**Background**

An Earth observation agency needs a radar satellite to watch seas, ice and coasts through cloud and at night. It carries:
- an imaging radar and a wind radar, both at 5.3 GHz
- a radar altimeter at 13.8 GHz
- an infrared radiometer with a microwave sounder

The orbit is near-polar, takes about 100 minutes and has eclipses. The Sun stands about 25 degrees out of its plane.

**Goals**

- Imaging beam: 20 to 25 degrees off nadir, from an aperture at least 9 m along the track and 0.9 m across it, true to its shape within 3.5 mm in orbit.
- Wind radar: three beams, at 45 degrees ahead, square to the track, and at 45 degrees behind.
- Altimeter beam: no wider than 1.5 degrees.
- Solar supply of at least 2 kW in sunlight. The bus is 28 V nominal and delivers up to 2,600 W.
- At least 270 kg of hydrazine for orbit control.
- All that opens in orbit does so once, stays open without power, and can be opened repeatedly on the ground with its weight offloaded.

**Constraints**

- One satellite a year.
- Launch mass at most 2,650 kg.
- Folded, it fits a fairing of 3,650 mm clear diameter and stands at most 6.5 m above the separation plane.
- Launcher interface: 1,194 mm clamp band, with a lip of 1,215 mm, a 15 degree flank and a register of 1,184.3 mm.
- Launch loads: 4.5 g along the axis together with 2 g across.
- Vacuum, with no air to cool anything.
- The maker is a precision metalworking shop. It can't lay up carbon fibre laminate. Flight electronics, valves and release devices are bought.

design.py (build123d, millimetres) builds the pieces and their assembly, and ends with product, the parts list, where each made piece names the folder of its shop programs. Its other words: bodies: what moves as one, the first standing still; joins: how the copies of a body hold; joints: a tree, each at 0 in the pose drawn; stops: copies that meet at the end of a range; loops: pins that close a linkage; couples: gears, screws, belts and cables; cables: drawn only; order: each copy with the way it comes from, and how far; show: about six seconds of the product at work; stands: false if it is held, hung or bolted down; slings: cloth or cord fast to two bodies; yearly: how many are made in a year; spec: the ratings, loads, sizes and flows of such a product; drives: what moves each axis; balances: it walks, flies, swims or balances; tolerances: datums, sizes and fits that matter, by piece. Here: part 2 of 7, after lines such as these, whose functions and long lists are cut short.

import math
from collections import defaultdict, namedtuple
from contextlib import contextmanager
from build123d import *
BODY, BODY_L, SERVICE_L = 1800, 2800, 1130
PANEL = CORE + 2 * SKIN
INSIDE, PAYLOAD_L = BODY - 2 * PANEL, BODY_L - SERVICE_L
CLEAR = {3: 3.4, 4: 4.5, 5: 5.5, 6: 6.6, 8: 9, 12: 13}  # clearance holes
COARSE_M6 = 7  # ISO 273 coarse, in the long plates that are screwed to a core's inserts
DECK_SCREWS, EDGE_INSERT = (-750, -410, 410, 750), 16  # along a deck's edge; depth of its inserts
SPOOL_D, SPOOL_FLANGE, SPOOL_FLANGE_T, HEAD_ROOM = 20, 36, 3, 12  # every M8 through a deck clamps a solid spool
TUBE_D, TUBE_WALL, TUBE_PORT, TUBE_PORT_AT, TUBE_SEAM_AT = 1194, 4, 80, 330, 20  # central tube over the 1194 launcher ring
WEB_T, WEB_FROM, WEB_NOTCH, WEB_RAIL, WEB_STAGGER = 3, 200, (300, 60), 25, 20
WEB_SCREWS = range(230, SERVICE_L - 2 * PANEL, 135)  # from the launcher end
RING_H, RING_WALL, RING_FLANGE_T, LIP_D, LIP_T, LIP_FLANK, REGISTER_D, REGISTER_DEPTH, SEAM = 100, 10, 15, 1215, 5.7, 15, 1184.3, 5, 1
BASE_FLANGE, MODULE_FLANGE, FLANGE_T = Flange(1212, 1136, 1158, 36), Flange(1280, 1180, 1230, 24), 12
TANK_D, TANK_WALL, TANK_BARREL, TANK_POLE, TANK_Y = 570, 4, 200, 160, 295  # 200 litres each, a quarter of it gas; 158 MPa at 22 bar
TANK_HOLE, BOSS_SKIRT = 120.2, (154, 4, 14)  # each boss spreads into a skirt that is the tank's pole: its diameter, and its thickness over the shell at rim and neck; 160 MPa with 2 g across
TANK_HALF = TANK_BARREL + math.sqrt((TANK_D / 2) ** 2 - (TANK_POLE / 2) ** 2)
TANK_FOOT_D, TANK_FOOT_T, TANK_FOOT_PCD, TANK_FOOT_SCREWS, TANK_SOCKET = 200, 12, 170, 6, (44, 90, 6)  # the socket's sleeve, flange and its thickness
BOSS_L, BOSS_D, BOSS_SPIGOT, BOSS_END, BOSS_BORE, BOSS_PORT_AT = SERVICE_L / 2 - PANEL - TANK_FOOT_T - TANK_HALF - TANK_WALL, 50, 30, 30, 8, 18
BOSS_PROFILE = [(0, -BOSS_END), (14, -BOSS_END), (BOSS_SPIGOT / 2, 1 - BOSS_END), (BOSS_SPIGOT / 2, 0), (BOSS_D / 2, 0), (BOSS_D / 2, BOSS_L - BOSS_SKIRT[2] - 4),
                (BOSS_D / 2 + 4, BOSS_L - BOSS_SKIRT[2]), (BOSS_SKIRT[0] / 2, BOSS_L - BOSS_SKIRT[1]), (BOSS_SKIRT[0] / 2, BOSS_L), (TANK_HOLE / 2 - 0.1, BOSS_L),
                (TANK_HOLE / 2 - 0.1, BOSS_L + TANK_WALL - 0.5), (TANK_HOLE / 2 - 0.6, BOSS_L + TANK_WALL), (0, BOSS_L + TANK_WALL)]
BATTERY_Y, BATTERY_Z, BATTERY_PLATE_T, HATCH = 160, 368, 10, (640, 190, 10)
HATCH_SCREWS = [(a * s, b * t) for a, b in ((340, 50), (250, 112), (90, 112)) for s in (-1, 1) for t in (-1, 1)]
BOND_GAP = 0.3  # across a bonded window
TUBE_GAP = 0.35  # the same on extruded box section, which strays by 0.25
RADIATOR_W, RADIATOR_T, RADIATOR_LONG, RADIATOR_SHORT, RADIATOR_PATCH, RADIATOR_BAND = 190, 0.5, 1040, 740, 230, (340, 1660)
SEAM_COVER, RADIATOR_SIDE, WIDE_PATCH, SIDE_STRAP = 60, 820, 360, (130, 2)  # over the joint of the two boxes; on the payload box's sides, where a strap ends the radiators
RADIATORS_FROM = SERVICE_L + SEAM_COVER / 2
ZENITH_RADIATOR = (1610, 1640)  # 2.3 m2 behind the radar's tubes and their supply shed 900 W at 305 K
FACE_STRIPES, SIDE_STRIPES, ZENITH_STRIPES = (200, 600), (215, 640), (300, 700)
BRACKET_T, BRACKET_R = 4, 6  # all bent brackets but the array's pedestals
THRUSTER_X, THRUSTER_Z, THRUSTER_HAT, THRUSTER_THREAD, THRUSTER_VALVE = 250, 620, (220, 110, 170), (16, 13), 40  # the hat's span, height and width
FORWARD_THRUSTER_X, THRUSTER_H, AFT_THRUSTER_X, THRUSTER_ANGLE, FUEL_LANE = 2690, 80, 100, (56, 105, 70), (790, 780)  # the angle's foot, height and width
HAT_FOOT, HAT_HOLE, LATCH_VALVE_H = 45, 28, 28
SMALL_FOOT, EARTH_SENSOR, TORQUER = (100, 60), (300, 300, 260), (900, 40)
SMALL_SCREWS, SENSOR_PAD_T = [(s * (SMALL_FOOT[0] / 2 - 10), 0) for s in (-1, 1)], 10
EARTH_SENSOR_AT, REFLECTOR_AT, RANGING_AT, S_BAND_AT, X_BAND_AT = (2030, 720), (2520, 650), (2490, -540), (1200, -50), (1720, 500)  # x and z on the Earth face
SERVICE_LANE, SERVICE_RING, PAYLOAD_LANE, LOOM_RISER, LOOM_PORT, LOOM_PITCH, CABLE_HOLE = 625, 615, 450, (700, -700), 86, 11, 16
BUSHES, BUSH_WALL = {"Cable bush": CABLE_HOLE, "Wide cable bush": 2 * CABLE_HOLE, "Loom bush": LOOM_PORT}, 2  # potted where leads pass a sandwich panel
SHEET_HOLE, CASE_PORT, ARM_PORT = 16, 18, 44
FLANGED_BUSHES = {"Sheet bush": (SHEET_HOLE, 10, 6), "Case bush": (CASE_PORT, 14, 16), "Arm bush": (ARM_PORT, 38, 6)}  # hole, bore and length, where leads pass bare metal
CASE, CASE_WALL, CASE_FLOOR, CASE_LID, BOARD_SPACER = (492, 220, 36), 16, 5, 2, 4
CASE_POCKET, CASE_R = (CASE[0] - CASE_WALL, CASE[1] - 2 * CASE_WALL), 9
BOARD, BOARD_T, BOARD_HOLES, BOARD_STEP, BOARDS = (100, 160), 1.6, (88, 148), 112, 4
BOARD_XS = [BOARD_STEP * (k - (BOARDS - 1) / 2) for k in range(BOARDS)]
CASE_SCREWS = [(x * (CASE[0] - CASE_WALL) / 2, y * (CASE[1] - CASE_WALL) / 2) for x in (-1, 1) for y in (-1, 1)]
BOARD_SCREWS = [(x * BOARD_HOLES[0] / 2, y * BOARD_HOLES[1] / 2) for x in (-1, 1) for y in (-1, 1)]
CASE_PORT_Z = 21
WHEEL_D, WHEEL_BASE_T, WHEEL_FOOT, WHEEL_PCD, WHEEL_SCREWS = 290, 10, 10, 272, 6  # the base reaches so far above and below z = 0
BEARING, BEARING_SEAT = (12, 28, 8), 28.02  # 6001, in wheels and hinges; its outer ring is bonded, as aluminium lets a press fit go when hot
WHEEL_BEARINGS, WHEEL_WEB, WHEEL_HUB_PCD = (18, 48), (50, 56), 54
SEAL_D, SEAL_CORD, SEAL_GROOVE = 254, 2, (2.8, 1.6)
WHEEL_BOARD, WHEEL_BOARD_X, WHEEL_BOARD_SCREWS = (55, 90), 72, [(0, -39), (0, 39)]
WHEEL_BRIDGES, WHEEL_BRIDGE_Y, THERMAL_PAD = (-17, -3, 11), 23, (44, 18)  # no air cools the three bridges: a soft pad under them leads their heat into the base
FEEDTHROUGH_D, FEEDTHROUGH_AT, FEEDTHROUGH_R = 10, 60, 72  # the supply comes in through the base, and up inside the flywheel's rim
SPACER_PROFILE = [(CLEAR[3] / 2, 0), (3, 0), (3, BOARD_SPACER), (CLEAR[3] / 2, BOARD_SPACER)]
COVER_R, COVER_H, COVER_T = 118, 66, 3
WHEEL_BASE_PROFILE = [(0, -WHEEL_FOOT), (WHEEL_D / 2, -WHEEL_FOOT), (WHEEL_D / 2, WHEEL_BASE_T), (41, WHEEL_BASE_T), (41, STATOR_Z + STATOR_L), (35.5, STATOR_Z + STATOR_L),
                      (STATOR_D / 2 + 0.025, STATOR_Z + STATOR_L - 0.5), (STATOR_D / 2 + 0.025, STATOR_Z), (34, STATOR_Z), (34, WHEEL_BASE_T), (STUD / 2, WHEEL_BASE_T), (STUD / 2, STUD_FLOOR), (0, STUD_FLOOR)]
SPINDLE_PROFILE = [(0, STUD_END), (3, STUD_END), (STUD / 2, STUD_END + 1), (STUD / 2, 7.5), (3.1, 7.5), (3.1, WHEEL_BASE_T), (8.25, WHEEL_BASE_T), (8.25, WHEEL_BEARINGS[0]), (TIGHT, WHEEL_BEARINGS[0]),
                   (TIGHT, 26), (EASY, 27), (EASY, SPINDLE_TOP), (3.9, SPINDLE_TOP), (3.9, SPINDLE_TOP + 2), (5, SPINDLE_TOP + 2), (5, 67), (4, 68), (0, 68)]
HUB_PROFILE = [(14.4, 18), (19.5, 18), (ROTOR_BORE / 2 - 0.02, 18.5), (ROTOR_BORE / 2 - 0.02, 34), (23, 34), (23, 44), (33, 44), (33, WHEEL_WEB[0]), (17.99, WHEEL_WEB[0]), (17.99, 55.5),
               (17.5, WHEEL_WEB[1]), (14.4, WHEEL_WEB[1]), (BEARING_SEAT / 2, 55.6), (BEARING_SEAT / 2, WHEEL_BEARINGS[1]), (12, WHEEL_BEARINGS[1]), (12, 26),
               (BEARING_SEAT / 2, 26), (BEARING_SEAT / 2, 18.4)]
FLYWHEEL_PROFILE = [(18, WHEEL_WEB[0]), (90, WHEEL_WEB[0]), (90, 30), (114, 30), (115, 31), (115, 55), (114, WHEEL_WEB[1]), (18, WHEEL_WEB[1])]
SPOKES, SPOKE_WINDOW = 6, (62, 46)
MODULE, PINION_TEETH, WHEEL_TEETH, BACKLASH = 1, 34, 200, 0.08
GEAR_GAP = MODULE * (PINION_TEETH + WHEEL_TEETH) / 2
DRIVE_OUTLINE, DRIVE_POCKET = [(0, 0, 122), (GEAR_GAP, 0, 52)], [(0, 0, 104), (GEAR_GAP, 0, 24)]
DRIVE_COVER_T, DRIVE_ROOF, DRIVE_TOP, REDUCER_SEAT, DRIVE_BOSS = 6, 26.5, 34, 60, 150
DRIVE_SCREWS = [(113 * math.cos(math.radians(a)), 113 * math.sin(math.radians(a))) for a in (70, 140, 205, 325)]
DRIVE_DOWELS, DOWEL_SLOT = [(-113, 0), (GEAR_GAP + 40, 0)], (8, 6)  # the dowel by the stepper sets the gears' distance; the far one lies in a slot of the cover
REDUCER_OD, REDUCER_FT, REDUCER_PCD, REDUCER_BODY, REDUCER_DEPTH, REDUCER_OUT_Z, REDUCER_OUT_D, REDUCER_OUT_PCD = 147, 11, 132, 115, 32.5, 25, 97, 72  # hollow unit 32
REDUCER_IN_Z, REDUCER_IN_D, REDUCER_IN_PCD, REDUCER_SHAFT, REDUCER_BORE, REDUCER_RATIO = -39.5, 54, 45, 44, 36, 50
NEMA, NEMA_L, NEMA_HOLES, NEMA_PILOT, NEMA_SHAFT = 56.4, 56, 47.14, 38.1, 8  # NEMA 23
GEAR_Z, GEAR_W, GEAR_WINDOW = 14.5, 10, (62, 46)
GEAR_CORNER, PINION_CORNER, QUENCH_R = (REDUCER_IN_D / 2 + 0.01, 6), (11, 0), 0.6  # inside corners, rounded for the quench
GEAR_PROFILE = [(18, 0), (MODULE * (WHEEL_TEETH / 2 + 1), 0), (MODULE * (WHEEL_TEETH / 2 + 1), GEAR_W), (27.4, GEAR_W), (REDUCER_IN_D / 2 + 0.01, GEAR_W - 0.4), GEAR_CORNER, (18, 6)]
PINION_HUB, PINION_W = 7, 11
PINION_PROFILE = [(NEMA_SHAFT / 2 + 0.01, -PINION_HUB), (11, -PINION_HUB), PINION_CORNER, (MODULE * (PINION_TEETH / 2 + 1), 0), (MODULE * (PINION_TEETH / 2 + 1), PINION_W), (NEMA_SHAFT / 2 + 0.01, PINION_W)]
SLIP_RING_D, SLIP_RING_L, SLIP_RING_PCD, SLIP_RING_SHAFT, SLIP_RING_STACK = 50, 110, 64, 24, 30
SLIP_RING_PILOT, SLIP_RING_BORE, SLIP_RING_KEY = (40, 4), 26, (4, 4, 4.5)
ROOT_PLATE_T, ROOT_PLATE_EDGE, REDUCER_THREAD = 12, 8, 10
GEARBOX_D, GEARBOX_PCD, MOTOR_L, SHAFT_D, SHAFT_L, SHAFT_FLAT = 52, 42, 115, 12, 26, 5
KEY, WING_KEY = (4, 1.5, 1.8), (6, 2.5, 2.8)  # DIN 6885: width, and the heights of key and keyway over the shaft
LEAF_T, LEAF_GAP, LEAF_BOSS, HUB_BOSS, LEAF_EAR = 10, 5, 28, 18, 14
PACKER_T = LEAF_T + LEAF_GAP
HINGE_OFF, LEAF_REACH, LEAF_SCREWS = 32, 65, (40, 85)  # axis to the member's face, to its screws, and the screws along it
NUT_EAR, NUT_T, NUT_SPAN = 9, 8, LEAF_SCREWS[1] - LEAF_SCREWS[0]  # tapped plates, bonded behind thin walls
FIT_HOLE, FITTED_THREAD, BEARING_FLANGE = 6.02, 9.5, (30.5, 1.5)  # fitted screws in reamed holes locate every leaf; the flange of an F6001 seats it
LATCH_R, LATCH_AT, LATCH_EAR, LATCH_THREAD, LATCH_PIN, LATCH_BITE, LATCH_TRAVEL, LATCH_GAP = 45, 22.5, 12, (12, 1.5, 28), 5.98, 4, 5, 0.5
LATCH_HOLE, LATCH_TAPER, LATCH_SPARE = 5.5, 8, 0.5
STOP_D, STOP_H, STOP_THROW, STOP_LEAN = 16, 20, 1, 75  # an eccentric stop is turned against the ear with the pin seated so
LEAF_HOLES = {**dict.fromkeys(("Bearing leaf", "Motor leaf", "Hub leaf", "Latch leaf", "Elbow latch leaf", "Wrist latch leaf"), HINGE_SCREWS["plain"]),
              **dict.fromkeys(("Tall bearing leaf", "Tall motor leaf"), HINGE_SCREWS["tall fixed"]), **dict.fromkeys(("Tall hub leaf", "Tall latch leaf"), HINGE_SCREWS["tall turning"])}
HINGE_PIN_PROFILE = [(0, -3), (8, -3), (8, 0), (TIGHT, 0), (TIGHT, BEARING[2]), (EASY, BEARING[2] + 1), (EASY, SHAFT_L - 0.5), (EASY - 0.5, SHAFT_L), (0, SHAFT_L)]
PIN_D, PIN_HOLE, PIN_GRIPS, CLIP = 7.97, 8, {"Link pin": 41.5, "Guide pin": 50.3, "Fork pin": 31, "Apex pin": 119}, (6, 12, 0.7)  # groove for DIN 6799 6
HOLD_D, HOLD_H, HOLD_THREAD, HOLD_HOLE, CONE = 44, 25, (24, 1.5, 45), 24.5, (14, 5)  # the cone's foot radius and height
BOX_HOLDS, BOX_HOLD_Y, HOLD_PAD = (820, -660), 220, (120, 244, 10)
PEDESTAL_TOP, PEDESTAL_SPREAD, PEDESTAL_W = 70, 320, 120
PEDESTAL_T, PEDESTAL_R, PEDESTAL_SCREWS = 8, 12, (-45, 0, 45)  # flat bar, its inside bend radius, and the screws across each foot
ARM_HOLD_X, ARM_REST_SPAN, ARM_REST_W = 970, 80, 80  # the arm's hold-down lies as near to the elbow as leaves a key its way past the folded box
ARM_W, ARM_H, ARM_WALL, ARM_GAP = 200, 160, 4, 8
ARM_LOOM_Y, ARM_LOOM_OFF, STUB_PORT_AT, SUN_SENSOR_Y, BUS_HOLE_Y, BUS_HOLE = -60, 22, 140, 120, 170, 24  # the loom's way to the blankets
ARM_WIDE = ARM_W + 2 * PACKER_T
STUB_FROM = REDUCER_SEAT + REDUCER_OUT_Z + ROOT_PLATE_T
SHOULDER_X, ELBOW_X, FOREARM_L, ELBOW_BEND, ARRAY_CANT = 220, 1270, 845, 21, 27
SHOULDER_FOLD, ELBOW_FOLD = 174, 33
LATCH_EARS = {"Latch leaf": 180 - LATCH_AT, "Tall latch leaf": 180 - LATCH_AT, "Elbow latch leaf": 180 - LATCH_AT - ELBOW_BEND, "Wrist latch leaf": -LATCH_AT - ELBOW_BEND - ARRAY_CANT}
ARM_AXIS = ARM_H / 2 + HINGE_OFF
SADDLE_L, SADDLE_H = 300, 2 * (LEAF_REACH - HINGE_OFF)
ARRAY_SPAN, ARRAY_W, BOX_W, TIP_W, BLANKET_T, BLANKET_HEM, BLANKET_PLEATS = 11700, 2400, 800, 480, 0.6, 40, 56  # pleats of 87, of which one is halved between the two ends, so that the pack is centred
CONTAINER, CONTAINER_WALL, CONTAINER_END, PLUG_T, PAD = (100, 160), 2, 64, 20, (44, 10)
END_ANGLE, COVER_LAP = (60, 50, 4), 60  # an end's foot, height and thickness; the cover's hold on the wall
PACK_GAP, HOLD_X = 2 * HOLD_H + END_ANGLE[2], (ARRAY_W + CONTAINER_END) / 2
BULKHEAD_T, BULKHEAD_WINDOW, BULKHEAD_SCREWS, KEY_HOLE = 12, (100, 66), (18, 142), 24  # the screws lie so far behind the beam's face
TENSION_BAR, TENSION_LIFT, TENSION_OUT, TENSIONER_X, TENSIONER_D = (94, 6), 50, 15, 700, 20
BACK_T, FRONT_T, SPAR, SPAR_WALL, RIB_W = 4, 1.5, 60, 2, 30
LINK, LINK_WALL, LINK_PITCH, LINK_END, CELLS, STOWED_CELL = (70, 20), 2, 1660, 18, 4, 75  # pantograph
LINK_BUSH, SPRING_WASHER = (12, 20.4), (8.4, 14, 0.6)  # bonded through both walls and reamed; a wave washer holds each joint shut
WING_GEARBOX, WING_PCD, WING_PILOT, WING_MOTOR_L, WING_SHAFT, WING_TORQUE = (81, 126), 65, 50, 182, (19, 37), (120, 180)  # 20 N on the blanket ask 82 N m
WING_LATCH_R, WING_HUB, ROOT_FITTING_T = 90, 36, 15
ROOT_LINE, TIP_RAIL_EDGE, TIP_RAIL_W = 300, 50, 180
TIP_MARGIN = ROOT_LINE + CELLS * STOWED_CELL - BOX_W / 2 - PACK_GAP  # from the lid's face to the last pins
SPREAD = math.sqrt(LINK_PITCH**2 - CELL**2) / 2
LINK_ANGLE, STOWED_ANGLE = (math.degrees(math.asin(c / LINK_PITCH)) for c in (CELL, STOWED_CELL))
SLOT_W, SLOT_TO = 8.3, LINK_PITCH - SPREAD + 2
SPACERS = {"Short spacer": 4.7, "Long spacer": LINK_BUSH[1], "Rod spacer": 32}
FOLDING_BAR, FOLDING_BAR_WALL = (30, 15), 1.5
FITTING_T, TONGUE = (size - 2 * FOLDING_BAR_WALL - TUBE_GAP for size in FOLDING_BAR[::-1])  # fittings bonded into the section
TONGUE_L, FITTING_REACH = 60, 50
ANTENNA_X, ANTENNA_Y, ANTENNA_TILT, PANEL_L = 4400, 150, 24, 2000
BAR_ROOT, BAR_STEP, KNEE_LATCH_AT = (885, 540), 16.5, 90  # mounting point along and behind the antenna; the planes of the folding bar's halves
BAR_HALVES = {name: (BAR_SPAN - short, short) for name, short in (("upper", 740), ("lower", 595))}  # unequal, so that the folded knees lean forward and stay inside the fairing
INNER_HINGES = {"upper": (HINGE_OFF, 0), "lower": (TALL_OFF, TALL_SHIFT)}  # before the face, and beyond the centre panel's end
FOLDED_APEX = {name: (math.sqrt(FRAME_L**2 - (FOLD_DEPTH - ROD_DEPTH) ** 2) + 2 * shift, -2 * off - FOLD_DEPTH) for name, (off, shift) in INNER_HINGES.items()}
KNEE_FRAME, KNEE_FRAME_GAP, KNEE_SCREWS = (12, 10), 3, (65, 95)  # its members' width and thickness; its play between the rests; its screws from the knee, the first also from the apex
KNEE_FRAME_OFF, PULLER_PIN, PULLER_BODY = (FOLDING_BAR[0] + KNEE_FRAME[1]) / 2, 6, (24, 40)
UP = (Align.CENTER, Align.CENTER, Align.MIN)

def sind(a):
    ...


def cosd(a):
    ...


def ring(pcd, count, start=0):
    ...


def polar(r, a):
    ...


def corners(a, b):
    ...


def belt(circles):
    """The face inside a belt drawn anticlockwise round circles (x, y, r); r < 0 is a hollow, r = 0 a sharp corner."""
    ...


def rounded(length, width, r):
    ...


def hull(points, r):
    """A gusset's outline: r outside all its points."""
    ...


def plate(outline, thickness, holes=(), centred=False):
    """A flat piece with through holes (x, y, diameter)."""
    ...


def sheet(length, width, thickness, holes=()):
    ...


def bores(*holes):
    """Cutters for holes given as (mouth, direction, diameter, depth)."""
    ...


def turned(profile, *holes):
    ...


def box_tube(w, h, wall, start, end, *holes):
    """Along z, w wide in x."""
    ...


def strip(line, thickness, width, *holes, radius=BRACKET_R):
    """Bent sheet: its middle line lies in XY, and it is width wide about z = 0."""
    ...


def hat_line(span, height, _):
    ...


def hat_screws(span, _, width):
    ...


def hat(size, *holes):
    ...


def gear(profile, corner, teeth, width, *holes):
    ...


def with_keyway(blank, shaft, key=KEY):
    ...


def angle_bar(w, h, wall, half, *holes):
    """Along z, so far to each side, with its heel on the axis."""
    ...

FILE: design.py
def make_central_tube():
    length = SERVICE_L - 2 * (PANEL + FLANGE_T)
    with BuildPart() as part:
        Cylinder(TUBE_D / 2, length, align=UP)
        Hole(TUBE_D / 2 - TUBE_WALL)
        Box(TUBE_D, SEAM, length, align=(Align.MIN, Align.CENTER, Align.MIN), mode=Mode.SUBTRACT)  # welded seam
        add(bores(*[((0, 0, TUBE_PORT_AT - FLANGE_T), (x, y, 0), TUBE_PORT, TUBE_D) for x, y in ring(2, 4, 45 - TUBE_SEAM_AT)]), mode=Mode.SUBTRACT)
    return part.part


def make_shear_web():
    """x along the body, y outward; it lies beside its rail."""
    inner, outer, low, high = math.sqrt((TUBE_D / 2) ** 2 - (WEB_RAIL / 2) ** 2), INSIDE / 2 - 1, PANEL + FLANGE_T, SERVICE_L - PANEL - FLANGE_T
    with BuildSketch() as outline:
        Polygon((low, inner), (high, inner), (high, outer), (WEB_FROM, outer), (low, BASE_FLANGE.d / 2), align=None)
        with Locations((SERVICE_RING, inner)):
            RectangleRounded(WEB_NOTCH[0], 2 * WEB_NOTCH[1], 20, mode=Mode.SUBTRACT)
    return plate(outline.sketch, WEB_T, [(*p, CLEAR[6]) for p in web_screws()])


def web_screws():
    return [(x + WEB_STAGGER, (INSIDE - WEB_RAIL) / 2) for x in WEB_SCREWS]


def make_web_rail():
    """Along x, its wall toward +y and its web toward +z."""
    with BuildPart() as part:
        with Locations((WEB_FROM, 0)):
            Box(SERVICE_L - PANEL - FLANGE_T - WEB_FROM, WEB_RAIL, WEB_RAIL, align=(Align.MIN, Align.CENTER, Align.CENTER))
        with Locations(*[(x, 0) for x, _ in web_screws()]):
            Hole(3)
        add(bores(*[((x, WEB_RAIL / 2, 0), (0, -1, 0), 6, WEB_RAIL) for x in WEB_SCREWS]), mode=Mode.SUBTRACT)
    return part.part


def lip_root():
    """Height of the corner between the ring's wall and the lip's flank."""
    return RING_H - LIP_T - (LIP_D - TUBE_D) / 2 * math.tan(math.radians(LIP_FLANK))


def make_launcher_ring():
    """z = 0 lies on the base deck, the top is the separation face."""
    outer, inner, lip, register = TUBE_D / 2, TUBE_D / 2 - RING_WALL, LIP_D / 2, REGISTER_D / 2
    profile = [(BASE_FLANGE.bore / 2, 0), (outer, 0), (outer, lip_root()), (lip, RING_H - LIP_T), (lip, RING_H), (register, RING_H), (register, RING_H - REGISTER_DEPTH), (inner, RING_H - REGISTER_DEPTH),
               (inner, RING_FLANGE_T), (BASE_FLANGE.bore / 2, RING_FLANGE_T)]
    return turned(profile, *[((x, y, 0), (0, 0, 1), CLEAR[8], RING_FLANGE_T) for x, y in flange_screws(BASE_FLANGE)])


def flange_screws(size):
    return ring(size.pcd, size.screws, 180 / size.screws)


def flange(size):
    return plate(Face(Wire.make_circle(size.d / 2)), FLANGE_T, [(0, 0, size.bore), *[(x, y, 8) for x, y in flange_screws(size)]])


def make_base_flange():
    return flange(BASE_FLANGE)


def make_tube_flange():
    return flange(MODULE_FLANGE)


def make_battery_plate():
    tapped = [(s * BATTERY_Y + x, y, 6) for s in (-1, 1) for x, y in unit_screws("battery")]
    return plate(hull(HATCH_SCREWS + corners(HATCH[0] - 12, HATCH[1] - 12), 12), BATTERY_PLATE_T, [*tapped, *[(x, y, COARSE_M6) for x, y in HATCH_SCREWS]])


def make_tank_half():
    r, rise = TANK_D / 2, TANK_HALF - TANK_BARREL
    with BuildPart() as part:
        with BuildSketch(Plane.XZ):
            with BuildLine():
                for t in (0, TANK_WALL):
                    pole = (math.sqrt((r + t) ** 2 - (rise + t) ** 2), TANK_HALF + t)
                    Line((r + t, 0), (r + t, TANK_BARREL))
                    TangentArc((r + t, TANK_BARREL), pole, tangent=(0, 1))
                    Line(pole, (TANK_HOLE / 2, TANK_HALF + t))
                Line((r, 0), (r + TANK_WALL, 0))
                Line((TANK_HOLE / 2, TANK_HALF), (TANK_HOLE / 2, TANK_HALF + TANK_WALL))
            make_face()
        revolve(axis=Axis.Z)
    return part.part


def make_tank_boss():
    """The gas side: the fill pipe is welded into one end of the cross hole, the pressure transducer into the other."""
    return turned(BOSS_PROFILE, ((0, 0, BOSS_PORT_AT - BOSS_BORE), (0, 0, 1), BOSS_BORE, BOSS_L), ((BOSS_D / 2, 0, BOSS_PORT_AT), (-1, 0, 0), 6, BOSS_D))


def make_tank_foot():
    return plate(Face(Wire.make_circle(TANK_FOOT_D / 2)), TANK_FOOT_T, [(0, 0, BOSS_SPIGOT + BOND_GAP), *[(x, y, 6) for x, y in ring(TANK_FOOT_PCD, TANK_FOOT_SCREWS)]])


def make_outlet_boss():
    """The fill valve closes its bore below; a pipe is welded into each end of the cross hole."""
    return turned(BOSS_PROFILE, ((0, 0, -BOSS_END), (0, 0, 1), BOSS_BORE, 3 * BOSS_L), ((BOSS_D / 2, 0, BOSS_PORT_AT), (-1, 0, 0), 6, BOSS_D))


def make_long_radiator():
    return sheet(RADIATOR_LONG, RADIATOR_W, RADIATOR_T)


def make_pierced_radiator():
    """The long strip under the folded arm, cut out round the arm's rest."""
    with BuildSketch() as outline:
        Rectangle(RADIATOR_LONG, RADIATOR_W)
        with Locations((ARM_NUT.position.X - SERVICE_X, -ARM_NUT.position.Z - ZENITH_STRIPES[0])):
            RectangleRounded(ARM_REST_SPAN + 2 * HAT_FOOT + 10, ARM_REST_W + 10, 5, mode=Mode.SUBTRACT)
    return plate(outline.sketch, RADIATOR_T)


def make_short_radiator():
    return sheet(RADIATOR_SHORT, RADIATOR_W, RADIATOR_T)


def make_radiator_patch():
    return sheet(RADIATOR_PATCH, RADIATOR_PATCH, RADIATOR_T)


def make_side_radiator():
    return sheet(RADIATOR_SIDE, RADIATOR_W, RADIATOR_T)


def make_wide_radiator_patch():
    return sheet(WIDE_PATCH, RADIATOR_PATCH, RADIATOR_T)


def make_seam_cover():
    return sheet(SEAM_COVER, INSIDE, RADIATOR_T, [(s * PANEL / 2, y, HEAD_ROOM) for s in (-1, 1) for y in DECK_SCREWS])


def make_side_strap():
    return sheet(SIDE_STRAP[0], INSIDE, SIDE_STRAP[1])


def make_radiator_band():
    """Cut out round the foot of the S-band antenna."""
    with BuildSketch() as outline:
        Rectangle(*RADIATOR_BAND)
        with Locations((S_BAND_AT[0] - RADIATORS_FROM - RADIATOR_BAND[0] / 2, S_BAND_AT[1])):
            SlotOverall(SMALL_FOOT[0] + 4, SMALL_FOOT[1] + 4, rotation=90, mode=Mode.SUBTRACT)
    return plate(outline.sketch, RADIATOR_T)


def make_zenith_radiator():
    """Cut out round the feet and screw heads on its wall."""
    with BuildSketch() as outline:
        Rectangle(*ZENITH_RADIATOR)
        for u, v, length, width in CUT_OUTS:
            with Locations((u, v)):
                RectangleRounded(length, width, 5, mode=Mode.SUBTRACT)
    return plate(outline.sketch, RADIATOR_T)


def thruster_seats():
    """One thruster on the bracket's top and one on its outboard side, so that no plume meets the hull: mouth and direction."""
    span, height, _ = THRUSTER_HAT
    return [((0, height, 0), (0, 1, 0)), ((span / 2, THRUSTER_H, 0), (1, 0, 0))]


def make_thruster_bracket():
    return hat(THRUSTER_HAT, *[(at, -Vector(way), THRUSTER_THREAD[0] + 0.5, BRACKET_T) for at, way in thruster_seats()])


def angle_line(foot, height, _):
    """The upright's outer face lies on x = 0, the foot runs toward -x."""
    return [(-foot, BRACKET_T / 2), (-BRACKET_T / 2, BRACKET_T / 2), (-BRACKET_T / 2, height)]


def angle_screws(foot, _, width, overhang=0):
    return [(x, s * (width / 2 - 12)) for x in (10 - foot, -22 - overhang) for s in (-1, 1)]


def angle(size, at, hole, overhang=0):
    return strip(angle_line(*size), BRACKET_T, size[2], ((0, at, 0), (-1, 0, 0), hole, BRACKET_T), *[((x, 0, z), (0, 1, 0), CLEAR[6], BRACKET_T) for x, z in angle_screws(*size, overhang)])


def make_thruster_angle():
    return angle(THRUSTER_ANGLE, THRUSTER_H, THRUSTER_THREAD[0] + 0.5)


def make_drive_case():
    length, width, height = CASE
    tapped = [(x + at, y) for at in BOARD_XS for x, y in BOARD_SCREWS]
    with BuildPart() as part:
        add(plate(rounded(length, width, CASE_R), height, [(x, y, CLEAR[6]) for x, y in CASE_SCREWS]))
        with BuildSketch(Plane.XY.offset(CASE_FLOOR)):
            RectangleRounded(*CASE_POCKET, CASE_R)
        extrude(amount=height, mode=Mode.SUBTRACT)
        add(bores(*[((x, y, 0), (0, 0, 1), 3, CASE_FLOOR) for x, y in tapped]), mode=Mode.SUBTRACT)
        add(bores(*[((at, s * width / 2, CASE_PORT_Z), (0, -s, 0), CASE_PORT, CASE_WALL) for at in BOARD_XS for s in (-1, 1)]), mode=Mode.SUBTRACT)
    return part.part


def make_drive_case_lid():
    return plate(RectangleRounded(*CASE[:2], CASE_R), CASE_LID, [(x, y, CLEAR[6]) for x, y in CASE_SCREWS])


def make_stepper_board():
    return sheet(*BOARD, BOARD_T, [(x, y, 3.2) for x, y in BOARD_SCREWS])


# ---------------------------------------------------------------- reaction wheel

def make_wheel_base():
    with BuildPart() as part:
        add(turned(WHEEL_BASE_PROFILE))
        with Locations(*ring(WHEEL_PCD, WHEEL_SCREWS, 30)):
            Hole(CLEAR[6] / 2)
        with Locations(*[(WHEEL_BOARD_X + x, y) for x, y in WHEEL_BOARD_SCREWS]):
            add(bores(((0, 0, WHEEL_BASE_T), (0, 0, -1), 3, 7.5)), mode=Mode.SUBTRACT)
        out = Vector(cosd(FEEDTHROUGH_AT), sind(FEEDTHROUGH_AT))
        for hole in bores((out * WHEEL_D / 2, -out, FEEDTHROUGH_D, WHEEL_D / 2 - FEEDTHROUGH_R), (out * FEEDTHROUGH_R + Vector(0, 0, WHEEL_BASE_T), (0, 0, -1), FEEDTHROUGH_D + 4, WHEEL_BASE_T + 6)):
            add(hole, mode=Mode.SUBTRACT)
        with BuildSketch(Plane.XY.offset(WHEEL_BASE_T)):  # O-ring groove
            Circle((SEAL_D + SEAL_GROOVE[0]) / 2)
            Circle((SEAL_D - SEAL_GROOVE[0]) / 2, mode=Mode.SUBTRACT)
        extrude(amount=-SEAL_GROOVE[1], mode=Mode.SUBTRACT)
    return part.part


def make_wheel_spindle():
    return turned(SPINDLE_PROFILE, ((0, -9, 14), (0, 1, 0), 3, 18))  # cross hole for a tommy bar


def make_wheel_hub():
    return turned(HUB_PROFILE, *[((x, y, WHEEL_WEB[0]), (0, 0, -1), 5, 6) for x, y in ring(WHEEL_HUB_PCD, 4)])


def make_flywheel():
    with BuildPart() as part:
        add(turned(FLYWHEEL_PROFILE))
        with PolarLocations(WHEEL_HUB_PCD / 2, 4):
            Hole(CLEAR[5] / 2)
        with PolarLocations(SPOKE_WINDOW[0], SPOKES):
            Hole(SPOKE_WINDOW[1] / 2)
    return part.part


def cover_line():
    """The cover's inside, from the crown to the rim, and the radii at its two corners."""
    return [(0, COVER_H), (COVER_R, COVER_H), (COVER_R, 0), (WHEEL_D / 2, 0)], (12, 5)


def make_wheel_cover():
    (crown, shoulder, foot, rim), (outer, inner) = cover_line()
    t = COVER_T
    with BuildPart() as part:
        with BuildSketch(Plane.XZ):
            add(belt([(*crown, 0), (shoulder[0] - outer, shoulder[1] - outer, -outer), (foot[0] + inner, inner, inner), (*rim, 0), (rim[0], t, 0),
                      (foot[0] + inner, inner, t - inner), (shoulder[0] - outer, shoulder[1] - outer, outer + t), (0, COVER_H + t, 0)]))
        revolve(axis=Axis.Z)
        with Locations(*ring(WHEEL_PCD, WHEEL_SCREWS, 30)):
            Hole(CLEAR[6] / 2)
    return part.part


def make_wheel_board():
    return sheet(*WHEEL_BOARD, BOARD_T, [(x, y, 3.2) for x, y in WHEEL_BOARD_SCREWS])


def make_thermal_pad():
    return sheet(*THERMAL_PAD, BOARD_SPACER)


def make_board_spacer():
    return turned(SPACER_PROFILE)

# ---------------------------------------------------------------- array drive

def make_drive_housing():
    with BuildPart() as part:
        with BuildSketch(Plane.XY.offset(DRIVE_COVER_T)):
            add(belt(DRIVE_OUTLINE))
        extrude(amount=DRIVE_TOP - DRIVE_COVER_T)
        with Locations((0, 0, DRIVE_TOP)):
            Cylinder(DRIVE_BOSS / 2, REDUCER_SEAT - DRIVE_TOP, align=UP)
        with BuildSketch():
            add(belt(DRIVE_POCKET))
        extrude(amount=DRIVE_ROOF, mode=Mode.SUBTRACT)
        Hole(REDUCER_BODY / 2 + 0.02)
        with Locations(*DRIVE_SCREWS):
            Hole(CLEAR[6] / 2)
        with Locations(*DRIVE_DOWELS):
            Hole(3)
        add(bores(*[((x, y, REDUCER_SEAT), (0, 0, -1), 5, 12) for x, y in ring(REDUCER_PCD, 12)]), mode=Mode.SUBTRACT)
    return part.part


def dowel_slot(inset=0):
    return Pos(*DRIVE_DOWELS[0]) * SlotOverall(*[size - 2 * inset for size in DOWEL_SLOT], mode=Mode.PRIVATE)


def make_drive_cover():
    with BuildSketch() as outline:
        add(belt(DRIVE_OUTLINE))
        add(dowel_slot(), mode=Mode.SUBTRACT)
    return plate(outline.sketch, DRIVE_COVER_T, [(0, 0, SLIP_RING_PILOT[0] + 0.04), (GEAR_GAP, 0, NEMA_PILOT + 0.1), *[(x, y, CLEAR[6]) for x, y in DRIVE_SCREWS], (*DRIVE_DOWELS[1], 6),
                                                 *[(GEAR_GAP + x, y, 5) for x, y in corners(NEMA_HOLES, NEMA_HOLES)], *[(x, y, 4) for x, y in ring(SLIP_RING_PCD, 3)]])


def make_drive_gear():
    holes = [(x, y, CLEAR[4]) for x, y in ring(REDUCER_IN_PCD, 6)] + [(x, y, GEAR_WINDOW[1]) for x, y in ring(2 * GEAR_WINDOW[0], 6, 30)]
    return gear(GEAR_PROFILE, GEAR_CORNER, WHEEL_TEETH, GEAR_W, *[((x, y, 0), (0, 0, 1), d, GEAR_W) for x, y, d in holes])


def make_drive_pinion():
    return gear(PINION_PROFILE, PINION_CORNER, PINION_TEETH, PINION_W, ((0, 0, -PINION_HUB / 2), (0, 1, 0), 4, 12))


def make_root_plate():
    with BuildPart() as part:
        add(plate(rounded(ARM_H + 2 * ROOT_PLATE_EDGE, ARM_W + 2 * ROOT_PLATE_EDGE, ROOT_PLATE_EDGE), ROOT_PLATE_T,
                  [(0, 0, SLIP_RING_BORE), *[(x, y, CLEAR[5]) for x, y in ring(REDUCER_OUT_PCD, 12)]]))
        Cylinder(REDUCER_SHAFT / 2 + 2, 2, align=UP, mode=Mode.SUBTRACT)  # clears the reducer's input shaft
    return with_keyway(part.part, SLIP_RING_BORE, SLIP_RING_KEY)


# ---------------------------------------------------------------- hinges, pins and fittings

def motor_holes():
    return [(0, 0, BEARING_SEAT), *[(x, y, CLEAR[4]) for x, y in ring(GEARBOX_PCD, 4, 45)]]


def stop_spots(r, at):
    """For a latch at that radius and angle, whose ear comes in clockwise: the middle of the stop, and of its screw."""
    middle = Vector(polar(r, at)) + Vector(polar(LATCH_EAR + STOP_D / 2, at - STOP_LEAN))
    screw = middle + Vector(polar(STOP_THROW, at - STOP_LEAN + 90))
    return (middle.X, middle.Y), (screw.X, screw.Y)


def latch_holes(r, at):
    return [(*polar(r, at), LATCH_THREAD[0]), (*stop_spots(r, at)[1], 6)]


def leaf(name, boss, holes, before=(), after=()):
    """before, after: more circles of its outline, either side of the screws."""
    near, far = LEAF_HOLES[name]
    return plate(belt([(0, 0, boss), *before, (*far, LEAF_EAR), (*near, LEAF_EAR), *after]), LEAF_T, [*holes, (*near, FIT_HOLE), (*far, FIT_HOLE)], centred=True)


def hub(blank, screw_at=-90, shaft=SHAFT_D, key=KEY, boss=LEAF_BOSS):
    """A key carries the motor's torque; the set screw only holds the hub along the shaft."""
    with BuildPart() as part:
        add(with_keyway(blank, shaft, key))
        add(bores(((0, 0, 0), polar(1, screw_at), 5, boss)), mode=Mode.SUBTRACT)
    return part.part


def make_bearing_leaf():
    return leaf("Bearing leaf", LEAF_BOSS, [(0, 0, BEARING_SEAT)], after=[(-5, 40, -10)])


def make_tall_bearing_leaf():
    return leaf("Tall bearing leaf", LEAF_BOSS, [(0, 0, BEARING_SEAT)])


def make_motor_leaf():
    latch, stop = holes = latch_holes(LATCH_R, LATCH_AT)
    return leaf("Motor leaf", LEAF_BOSS, motor_holes() + holes, [(*stop[:2], 10)], [(-5, 40, -10)])


def make_tall_motor_leaf():
    latch, _ = latch_holes(LATCH_R, LATCH_AT)
    return leaf("Tall motor leaf", LEAF_BOSS, [*motor_holes(), latch], [(*latch[:2], LATCH_EAR)])


def latch_leaf(name):
    """A hub leaf with an ear that the latch drops into."""
    ear = polar(LATCH_R, LATCH_EARS[name])
    sides = ([(*ear, LATCH_EAR), (30, -8, -10)], []) if ear[1] < 0 else ([], [(*ear, LATCH_EAR)])
    return hub(leaf(name, HUB_BOSS, [(0, 0, SHAFT_D + 0.02), (*ear, LATCH_HOLE)], *sides), set_screw_angle(name))


def set_screw_angle(name):
    return 180 if LATCH_EARS.get(name, 0) < 0 else -90


def make_latch_leaf():
    return latch_leaf("Latch leaf")


def make_tall_latch_leaf():
    return latch_leaf("Tall latch leaf")


def make_elbow_latch_leaf():
    return latch_leaf("Elbow latch leaf")


def make_wrist_latch_leaf():
    return latch_leaf("Wrist latch leaf")


STOP_PROFILE = [(0, 0), (STOP_D / 2, 0), (STOP_D / 2, STOP_H - 0.5), (STOP_D / 2 - 0.5, STOP_H), (0, STOP_H)]


def make_eccentric_stop():
    return turned(STOP_PROFILE, ((STOP_THROW, 0, 0), (0, 0, 1), 6.1, STOP_H))


def make_hub_leaf():
    return hub(leaf("Hub leaf", HUB_BOSS, [(0, 0, SHAFT_D + 0.02)]))


def make_tall_hub_leaf():
    return hub(leaf("Tall hub leaf", HUB_BOSS, [(0, 0, SHAFT_D + 0.02)]))


def make_leaf_packer():
    holes = LEAF_HOLES["Hub leaf"]
    return plate(belt([(*p, LEAF_EAR) for p in holes]), PACKER_T, [(*p, FIT_HOLE) for p in holes], centred=True)


def puller_at(wing):
    """In the frame of an inner hinge's packer: the line of the knee frame's corners, with the wing folded."""
    (long, short), apex, (off, shift) = BAR_HALVES[wing], Vector(FOLDED_APEX[wing]), INNER_HINGES[wing]
    span = Vector(BAR_ROOT) - apex
    along = span.normalized().rotate(Axis.Z, -math.degrees(math.acos((span.length**2 + short**2 - long**2) / (2 * span.length * short))))
    corner = apex + along * KNEE_SCREWS[0] + along.rotate(Axis.Z, -90) * KNEE_FRAME_OFF
    return PANEL_L / 2 + 2 * shift - corner.X, HINGE_OFF - 2 * off - corner.Y


def knee_rest(wing):
    """The packer of an inner hinge, drawn out to carry a pin puller."""
    holes, puller = LEAF_HOLES["Hub leaf"], puller_at(wing)
    return plate(belt([(*p, LEAF_EAR) for p in (*holes, puller)]), PACKER_T, [*[(*p, FIT_HOLE) for p in holes], (*puller, LATCH_THREAD[0])], centred=True)


def make_upper_knee_rest():
    return knee_rest("upper")


def make_lower_knee_rest():
    return knee_rest("lower")


def make_nut_plate():
    return plate(belt([(s * NUT_SPAN / 2, 0, NUT_EAR) for s in (-1, 1)]), NUT_T, [(s * NUT_SPAN / 2, 0, 5) for s in (-1, 1)], centred=True)


def make_hinge_pin():
    with BuildPart() as part:
        add(turned(HINGE_PIN_PROFILE))
        with Locations((0, -SHAFT_FLAT, PACKER_T)):  # flat for the set screw
            Box(SHAFT_D, 3, SHAFT_L, align=(Align.CENTER, Align.MAX, Align.MIN), mode=Mode.SUBTRACT)
    return part.part


def pin_profile(name):
    grip, r, groove = PIN_GRIPS[name], PIN_D / 2, CLIP[0] / 2
    return [(0, -2), (7, -2), (7, 0), (r, 0), (r, grip), (groove, grip), (groove, grip + 0.8), (r, grip + 0.8), (r, grip + 2.5), (r - 0.5, grip + 3), (0, grip + 3)]


def make_link_pin():
    return turned(pin_profile("Link pin"))


def make_guide_pin():
    return turned(pin_profile("Guide pin"))


def make_fork_pin():
    return turned(pin_profile("Fork pin"))


def make_apex_pin():
    return turned(pin_profile("Apex pin"))


def spacer_profile(name):
    return [(4.1, 0), (7, 0), (7, SPACERS[name]), (4.1, SPACERS[name])]


def make_short_spacer():
    return turned(spacer_profile("Short spacer"))


def make_long_spacer():
    return turned(spacer_profile("Long spacer"))


def make_rod_spacer():
    return turned(spacer_profile("Rod spacer"))


LINK_BUSH_PROFILE = [(PIN_HOLE / 2, 0), (LINK_BUSH[0] / 2 - 0.4, 0), (LINK_BUSH[0] / 2 - 0.02, 0.2), (LINK_BUSH[0] / 2 - 0.02, LINK_BUSH[1]), (PIN_HOLE / 2, LINK_BUSH[1])]


def make_link_bush():
    return turned(LINK_BUSH_PROFILE)


def bush_profile(name):
    bore, outside = BUSHES[name] / 2, BUSHES[name] / 2 + BUSH_WALL - 0.05
    return [(bore + 0.8, 0), (outside - 0.4, 0), (outside, 0.4), (outside, PANEL - 0.4), (outside - 0.4, PANEL), (bore + 0.8, PANEL), (bore, PANEL - 0.8), (bore, 0.8)]


def make_cable_bush():
    return turned(bush_profile("Cable bush"))


def make_wide_cable_bush():
    return turned(bush_profile("Wide cable bush"))


def make_loom_bush():
    return turned(bush_profile("Loom bush"))


def flanged_profile(name):
    hole, bore, length = FLANGED_BUSHES[name]
    return [(bore / 2, -length), (hole / 2 - 0.5, -length), (hole / 2 - 0.05, 0.5 - length), (hole / 2 - 0.05, 0), (hole / 2 + 3, 0), (hole / 2 + 3, 2), (bore / 2, 2)]


def make_sheet_bush():
    return turned(flanged_profile("Sheet bush"))


def make_case_bush():
    return turned(flanged_profile("Case bush"))


def make_arm_bush():
    return turned(flanged_profile("Arm bush"))


def fitting(boss, holes, lobe=(), tongue=TONGUE, thickness=FITTING_T):
    """An eye with a tongue along +x that is bonded into a box section; lobe: more circles of its outline toward +y."""
    half, end = tongue / 2, FITTING_REACH + TONGUE_L
    neck = [(math.sqrt((boss + 10.5) ** 2 - (half + 10) ** 2), half + 10, -10)]
    return plate(belt([(0, 0, boss), *[(x, -y, r) for x, y, r in neck], (end - 2, 2 - half, 2), (end - 2, half - 2, 2), *neck, *lobe]), thickness, holes, centred=True)


def tapped_tongue(blank, *spots):
    """For the knee frame's screws, from +y."""
    with BuildPart() as part:
        add(blank)
        add(bores(*[((x, TONGUE / 2, 0), (0, -1, 0), 5, 13) for x in spots]), mode=Mode.SUBTRACT)
    return part.part


def make_bar_eye():
    return tapped_tongue(fitting(15, [(0, 0, PIN_HOLE)]), KNEE_SCREWS[0])


def make_motor_fitting():
    latch, stop = holes = latch_holes(LATCH_R, KNEE_LATCH_AT)
    return fitting(LEAF_BOSS, motor_holes() + holes, [(*stop[:2], 10), (*latch[:2], 14)])


def make_hub_fitting():
    return tapped_tongue(hub(fitting(HUB_BOSS, [(0, 0, SHAFT_D + 0.02), (0, LATCH_R, LATCH_HOLE)], [(0, LATCH_R, LATCH_EAR)])), *KNEE_SCREWS)


def make_root_fitting():
    holes = [(0, 0, WING_SHAFT[0] + 0.02), (0, WING_LATCH_R, LATCH_HOLE)]
    return hub(fitting(WING_HUB, holes, [(0, WING_LATCH_R, LATCH_EAR)], LINK[0] - 2 * LINK_WALL - TUBE_GAP, ROOT_FITTING_T), 180, WING_SHAFT[0], WING_KEY, WING_HUB + 1)


def wing_mount_outline(margin):
    """Round the motor's screws, the stop and the latch, which lies on +x."""
    latch, stop = latch_holes(WING_LATCH_R, 0)
    return belt([(0, 0, WING_PCD / 2 + 8 + margin), (*stop[:2], 12 + margin), (*latch[:2], 12 + margin)])


def make_wing_mount():
    return plate(wing_mount_outline(20), LEAF_T, [(0, 0, WING_PILOT + 0.04), *[(x, y, CLEAR[6]) for x, y in ring(WING_PCD, 4, 45)], *latch_holes(WING_LATCH_R, 0)], centred=True)


# ---------------------------------------------------------------- arm and array

def arm_holes(width, *spots):
    """Holes for the hinge leaves' screws in both side walls, at (along, across)."""
    return [((x, s * width / 2, z), (0, -s, 0), FIT_HOLE, ARM_WALL) for z, x in spots for s in (-1, 1)]


def elbow_reach():
    return ARM_AXIS * math.tan(math.radians(ELBOW_BEND / 2))


def make_arm_stub():
    return box_tube(ARM_H, ARM_W, ARM_WALL, STUB_FROM, SHOULDER_X - ARM_GAP, *arm_holes(ARM_W, *[(SHOULDER_X - z, ARM_AXIS - LEAF_REACH) for z in LEAF_SCREWS]),
                    ((ARM_H / 2, ARM_LOOM_Y, STUB_PORT_AT), (-1, 0, 0), ARM_PORT, ARM_WALL))


def mitred(tube, at, angle, keep):
    with BuildPart() as part:
        add(tube)
        split(bisect_by=Plane((0, 0, at), z_dir=(-sind(angle), 0, cosd(angle))), keep=keep)
    return part.part


def make_upper_arm():
    spots = [(z, ARM_AXIS - LEAF_REACH) for s in LEAF_SCREWS for z in (SHOULDER_X + s, ELBOW_X + elbow_reach() - s)]
    catcher = [((s * ARM_H / 2, 0, ARM_HOLD_X), (-s, 0, 0), d, ARM_WALL) for s, d in ((1, HOLD_HOLE), (-1, KEY_HOLE))]
    return mitred(box_tube(ARM_H, ARM_WIDE, ARM_WALL, SHOULDER_X + ARM_GAP, ELBOW_X + 30, *arm_holes(ARM_WIDE, *spots), *catcher), ELBOW_X - ARM_GAP, ELBOW_BEND / 2, Keep.BOTTOM)


def make_forearm():
    spots = [p for s in LEAF_SCREWS for p in ((s - elbow_reach(), ARM_AXIS - LEAF_REACH), (FOREARM_L - s, LEAF_REACH - ARM_AXIS))]
    ports = [((s * ARM_H / 2, ARM_LOOM_Y, FOREARM_L / 2), (-s, 0, 0), ARM_PORT, ARM_WALL) for s in (-1, 1)]
    return mitred(box_tube(ARM_H, ARM_W, ARM_WALL, -30, FOREARM_L - ARM_GAP, *arm_holes(ARM_W, *spots), *ports), ARM_GAP, -ELBOW_BEND / 2, Keep.TOP)


def make_array_saddle():
    return box_tube(SADDLE_H, ARM_WIDE, ARM_WALL, -SADDLE_L / 2, SADDLE_L / 2, *arm_holes(ARM_WIDE, *[(z, 0) for z in LEAF_SCREWS]))


def guide_slot(y):
    return Pos((SPREAD - 2 + SLOT_TO) / 2, y) * SlotCenterToCenter(SLOT_TO - SPREAD + 2, SLOT_W, mode=Mode.PRIVATE)


def wing_mount_seat():
    """In a wing's frame: x toward the latch, y the side from which its ear comes."""
    return Location(Plane((-SPREAD, ROOT_LINE, 0), x_dir=polar(1, LINK_ANGLE - 90), z_dir=(0, 0, -1)))


def box_holds():
    return [(x, s * BOX_HOLD_Y) for x in BOX_HOLDS for s in (-1, 1)]


def bulkhead_screws(face, s):
    """In a wing's frame, for the beam whose face lies at that y and looks toward s."""
    return [(x * (ARRAY_W - RIB_W) / 2, face - s * behind) for x in (-1, 1) for behind in BULKHEAD_SCREWS]


def wall_screws():
    return bulkhead_screws(BOX_W / 2, 1) + bulkhead_screws(-BOX_W / 2, -1)


def make_box_back():
    with BuildSketch() as outline:
        Rectangle(ARRAY_W, BOX_W)
        for turn in (0, 180):
            with Locations(Rot(0, 0, turn)):
                add(guide_slot(ROOT_LINE), mode=Mode.SUBTRACT)
                add(wing_mount_seat() * wing_mount_outline(0), mode=Mode.SUBTRACT)
                with Locations(*[(x, 160) for x in (-1030, -280, 280, 1030)]):  # lightening windows
                    RectangleRounded(200, 200, 40, mode=Mode.SUBTRACT)
    return plate(outline.sketch, BACK_T, [*[(x, y, HOLD_HOLE) for x, y in box_holds()], *[(x, y, HEAD_ROOM) for x, y in wall_screws()]])


def make_hold_down_pad():
    """y = 0 lies against the middle spar."""
    width, length, thickness = HOLD_PAD
    return plate(Pos(0, length / 2) * rounded(width, length, 10), thickness, [(0, BOX_HOLD_Y - SPAR / 2, HOLD_HOLE)])


def pedestal_line():
    a, b, low, high = PEDESTAL_TOP / 2, PEDESTAL_SPREAD / 2, PEDESTAL_T / 2, STOWED_BOX.position.Y - BACK_T - 2 * HOLD_H - BODY / 2 - PEDESTAL_T / 2
    return [(-b - HAT_FOOT, low), (-b, low), (-a, high), (a, high), (b, low), (b + HAT_FOOT, low)]


def pedestal_screws():
    return [(s * (PEDESTAL_SPREAD / 2 + HAT_HOLE), z) for s in (-1, 1) for z in PEDESTAL_SCREWS]


def make_pedestal():
    line = pedestal_line()
    feet = [((x, 0, z), (0, 1, 0), CLEAR[6], PEDESTAL_T) for x, z in pedestal_screws()]
    return strip(line, PEDESTAL_T, PEDESTAL_W, ((0, line[2][1] - PEDESTAL_T / 2, 0), (0, 1, 0), HOLD_HOLE, PEDESTAL_T), *feet, radius=PEDESTAL_R)


def arm_rest_line():
    """A hat whose top leans as the folded arm does."""
    lean, height = 180 - SHOULDER_FOLD, ARM_NUT.position.Y - BODY / 2
    line = hat_line(ARM_REST_SPAN, height, ARM_REST_W)
    line[2:4] = [(x, height + (x * sind(lean) - BRACKET_T / 2) / cosd(lean)) for x, _ in line[2:4]]
    return line


def make_arm_rest():
    height = ARM_NUT.position.Y - BODY / 2
    feet = [((x, 0, z), (0, 1, 0), CLEAR[6], BRACKET_T) for x, z in hat_screws(ARM_REST_SPAN, height, ARM_REST_W)]
    return strip(arm_rest_line(), BRACKET_T, ARM_REST_W, ((0, height, 0), way(ARM_NUT, 0, 0, -1), HOLD_HOLE, BRACKET_T), *feet)


def container_beam(*holes):
    """Along z, its face toward -y and its foot toward -x. holes: (x, z, diameter) through face and back."""
    (height, depth), t, half = CONTAINER, CONTAINER_WALL, ARRAY_W / 2 + CONTAINER_END
    ends = [((0, s * depth / 2, z), (0, -s, 0), d, t) for z in (-HOLD_X, HOLD_X) for s, d in ((-1, HOLD_HOLE), (1, SHEET_HOLE))]
    foot = [((-height / 2, y, z), (1, 0, 0), CLEAR[6], t) for z, y in bulkhead_screws(-depth / 2, -1)]
    return box_tube(height, depth, t, -half, half, *ends, *foot, *[((x, -depth / 2, z), (0, 1, 0), d, depth) for x, z, d in holes])


def make_container_wall():
    return container_beam((BLANKET_HEM / 2, 0, SHEET_HOLE), *[(0, s * TENSIONER_X, TENSIONER_D + 0.2) for s in (-1, 1)])


def make_container_lid():
    return container_beam()


def make_container_plug():
    return plate(rounded(CONTAINER[0] - 2 * CONTAINER_WALL - TUBE_GAP, CONTAINER_END, 3), PLUG_T, [(0, 0, HOLD_HOLE)], centred=True)


def make_container_bulkhead():
    """It stands on y = 0."""
    height, depth = (size - 2 * CONTAINER_WALL - TUBE_GAP for size in CONTAINER)
    with BuildPart() as part:
        with BuildSketch(Pos(0, height / 2)):
            RectangleRounded(depth, height, 3)
            RectangleRounded(*BULKHEAD_WINDOW, 10, mode=Mode.SUBTRACT)
        extrude(amount=BULKHEAD_T / 2, both=True)
        add(bores(*[((behind - CONTAINER[1] / 2, 0, 0), (0, 1, 0), 6, 20) for behind in BULKHEAD_SCREWS]), mode=Mode.SUBTRACT)
    return part.part


def make_container_end():
    """Its x leg lies on the wall's face, under the separation nut."""
    foot, _, t = END_ANGLE
    return angle_bar(*END_ANGLE, CONTAINER[0] / 2, ((foot - CONTAINER_END / 2, 0, 0), (0, 1, 0), HOLD_HOLE, t))


def make_container_cover():
    foot, height, t = END_ANGLE
    return sheet(ARRAY_W + 2 * (CONTAINER_END - foot + t), COVER_LAP + height, FRONT_T)


def make_tension_bar():
    return sheet(ARRAY_W, *TENSION_BAR, [(0, BLANKET_HEM / 2, BUS_HOLE), *[(s * TENSIONER_X, 0, 6) for s in (-1, 1)]])


def make_blanket_pad():
    return sheet(ARRAY_W, *PAD)


def make_box_front():
    """It reaches beyond both walls, as the containers' floor."""
    leads = [(0, y, SHEET_HOLE) for y in (SUN_SENSOR_Y, -BUS_HOLE_Y, BUS_HOLE_Y)]
    screws = [(x, y, CLEAR[6]) for x, y in [*wall_screws(), *[(x, SUN_SENSOR_Y) for x, _ in SMALL_SCREWS]]]
    return sheet(ARRAY_W, BOX_W + 2 * END_ANGLE[1], FRONT_T, [*leads, *screws, *[(x, y, KEY_HOLE) for x, y in box_holds()]])


def make_sensor_pad():
    return plate(belt([(x, y, 16) for x, y in SMALL_SCREWS]), SENSOR_PAD_T, [(0, 0, SHEET_HOLE), *[(x, y, 6) for x, y in SMALL_SCREWS]])


def make_array_spar():
    return box_tube(SPAR, SPAR, SPAR_WALL, RIB_W - ARRAY_W / 2, ARRAY_W / 2 - RIB_W)


def array_rib(length, *ends):
    """Along z, its front toward +y; a beam is screwed on at these ends."""
    walls = ((1, CLEAR[6]), (-1, HEAD_ROOM))
    return box_tube(RIB_W, SPAR, SPAR_WALL, -length / 2, length / 2, *[((0, s * SPAR / 2, end * (length / 2 - z)), (0, -s, 0), d, SPAR_WALL) for end in ends for z in BULKHEAD_SCREWS for s, d in walls])


def make_box_rib():
    return array_rib(BOX_W, -1, 1)


def make_tip_rib():
    return array_rib(TIP_W, 1)


def make_tip_plate():
    return sheet(ARRAY_W, TIP_W, FRONT_T, [(x, y, CLEAR[6]) for x, y in bulkhead_screws(-TIP_W / 2, -1)])


def make_tip_rail():
    with BuildSketch() as outline:
        with Locations((0, TIP_RAIL_W / 2 - TIP_RAIL_EDGE)):
            Rectangle(ARRAY_W, TIP_RAIL_W)
        add(guide_slot(0), mode=Mode.SUBTRACT)
    return plate(outline.sketch, BACK_T, [(-SPREAD, 0, PIN_HOLE), *[(x, y, HEAD_ROOM) for x, y in bulkhead_screws(-TIP_MARGIN, -1) if y > -TIP_RAIL_EDGE]])


def link(start, end, *pins):
    return box_tube(*LINK, LINK_WALL, start, end, *[((0, -LINK[1] / 2, z), (0, 1, 0), LINK_BUSH[0], LINK[1]) for z in pins])


def make_pantograph_link():
    return link(-LINK_END, LINK_PITCH + LINK_END, 0, LINK_PITCH / 2, LINK_PITCH)


def make_root_link():
    return link(FITTING_REACH, LINK_PITCH + LINK_END, LINK_PITCH / 2, LINK_PITCH)


def folding_bar(pitch, screws=()):
    return box_tube(*FOLDING_BAR, FOLDING_BAR_WALL, FITTING_REACH, pitch - FITTING_REACH, *[((FOLDING_BAR[0] / 2, 0, z), (-1, 0, 0), CLEAR[5], FOLDING_BAR_WALL) for z in screws])


def knee_screws(wing):
    return [*KNEE_SCREWS, BAR_HALVES[wing][1] - KNEE_SCREWS[0]]


def make_upper_long_bar():
    return folding_bar(BAR_HALVES["upper"][0])


def make_upper_short_bar():
    return folding_bar(BAR_HALVES["upper"][1], knee_screws("upper"))


def make_lower_long_bar():
    return folding_bar(BAR_HALVES["lower"][0])


def make_lower_short_bar():
    return folding_bar(BAR_HALVES["lower"][1], knee_screws("lower"))
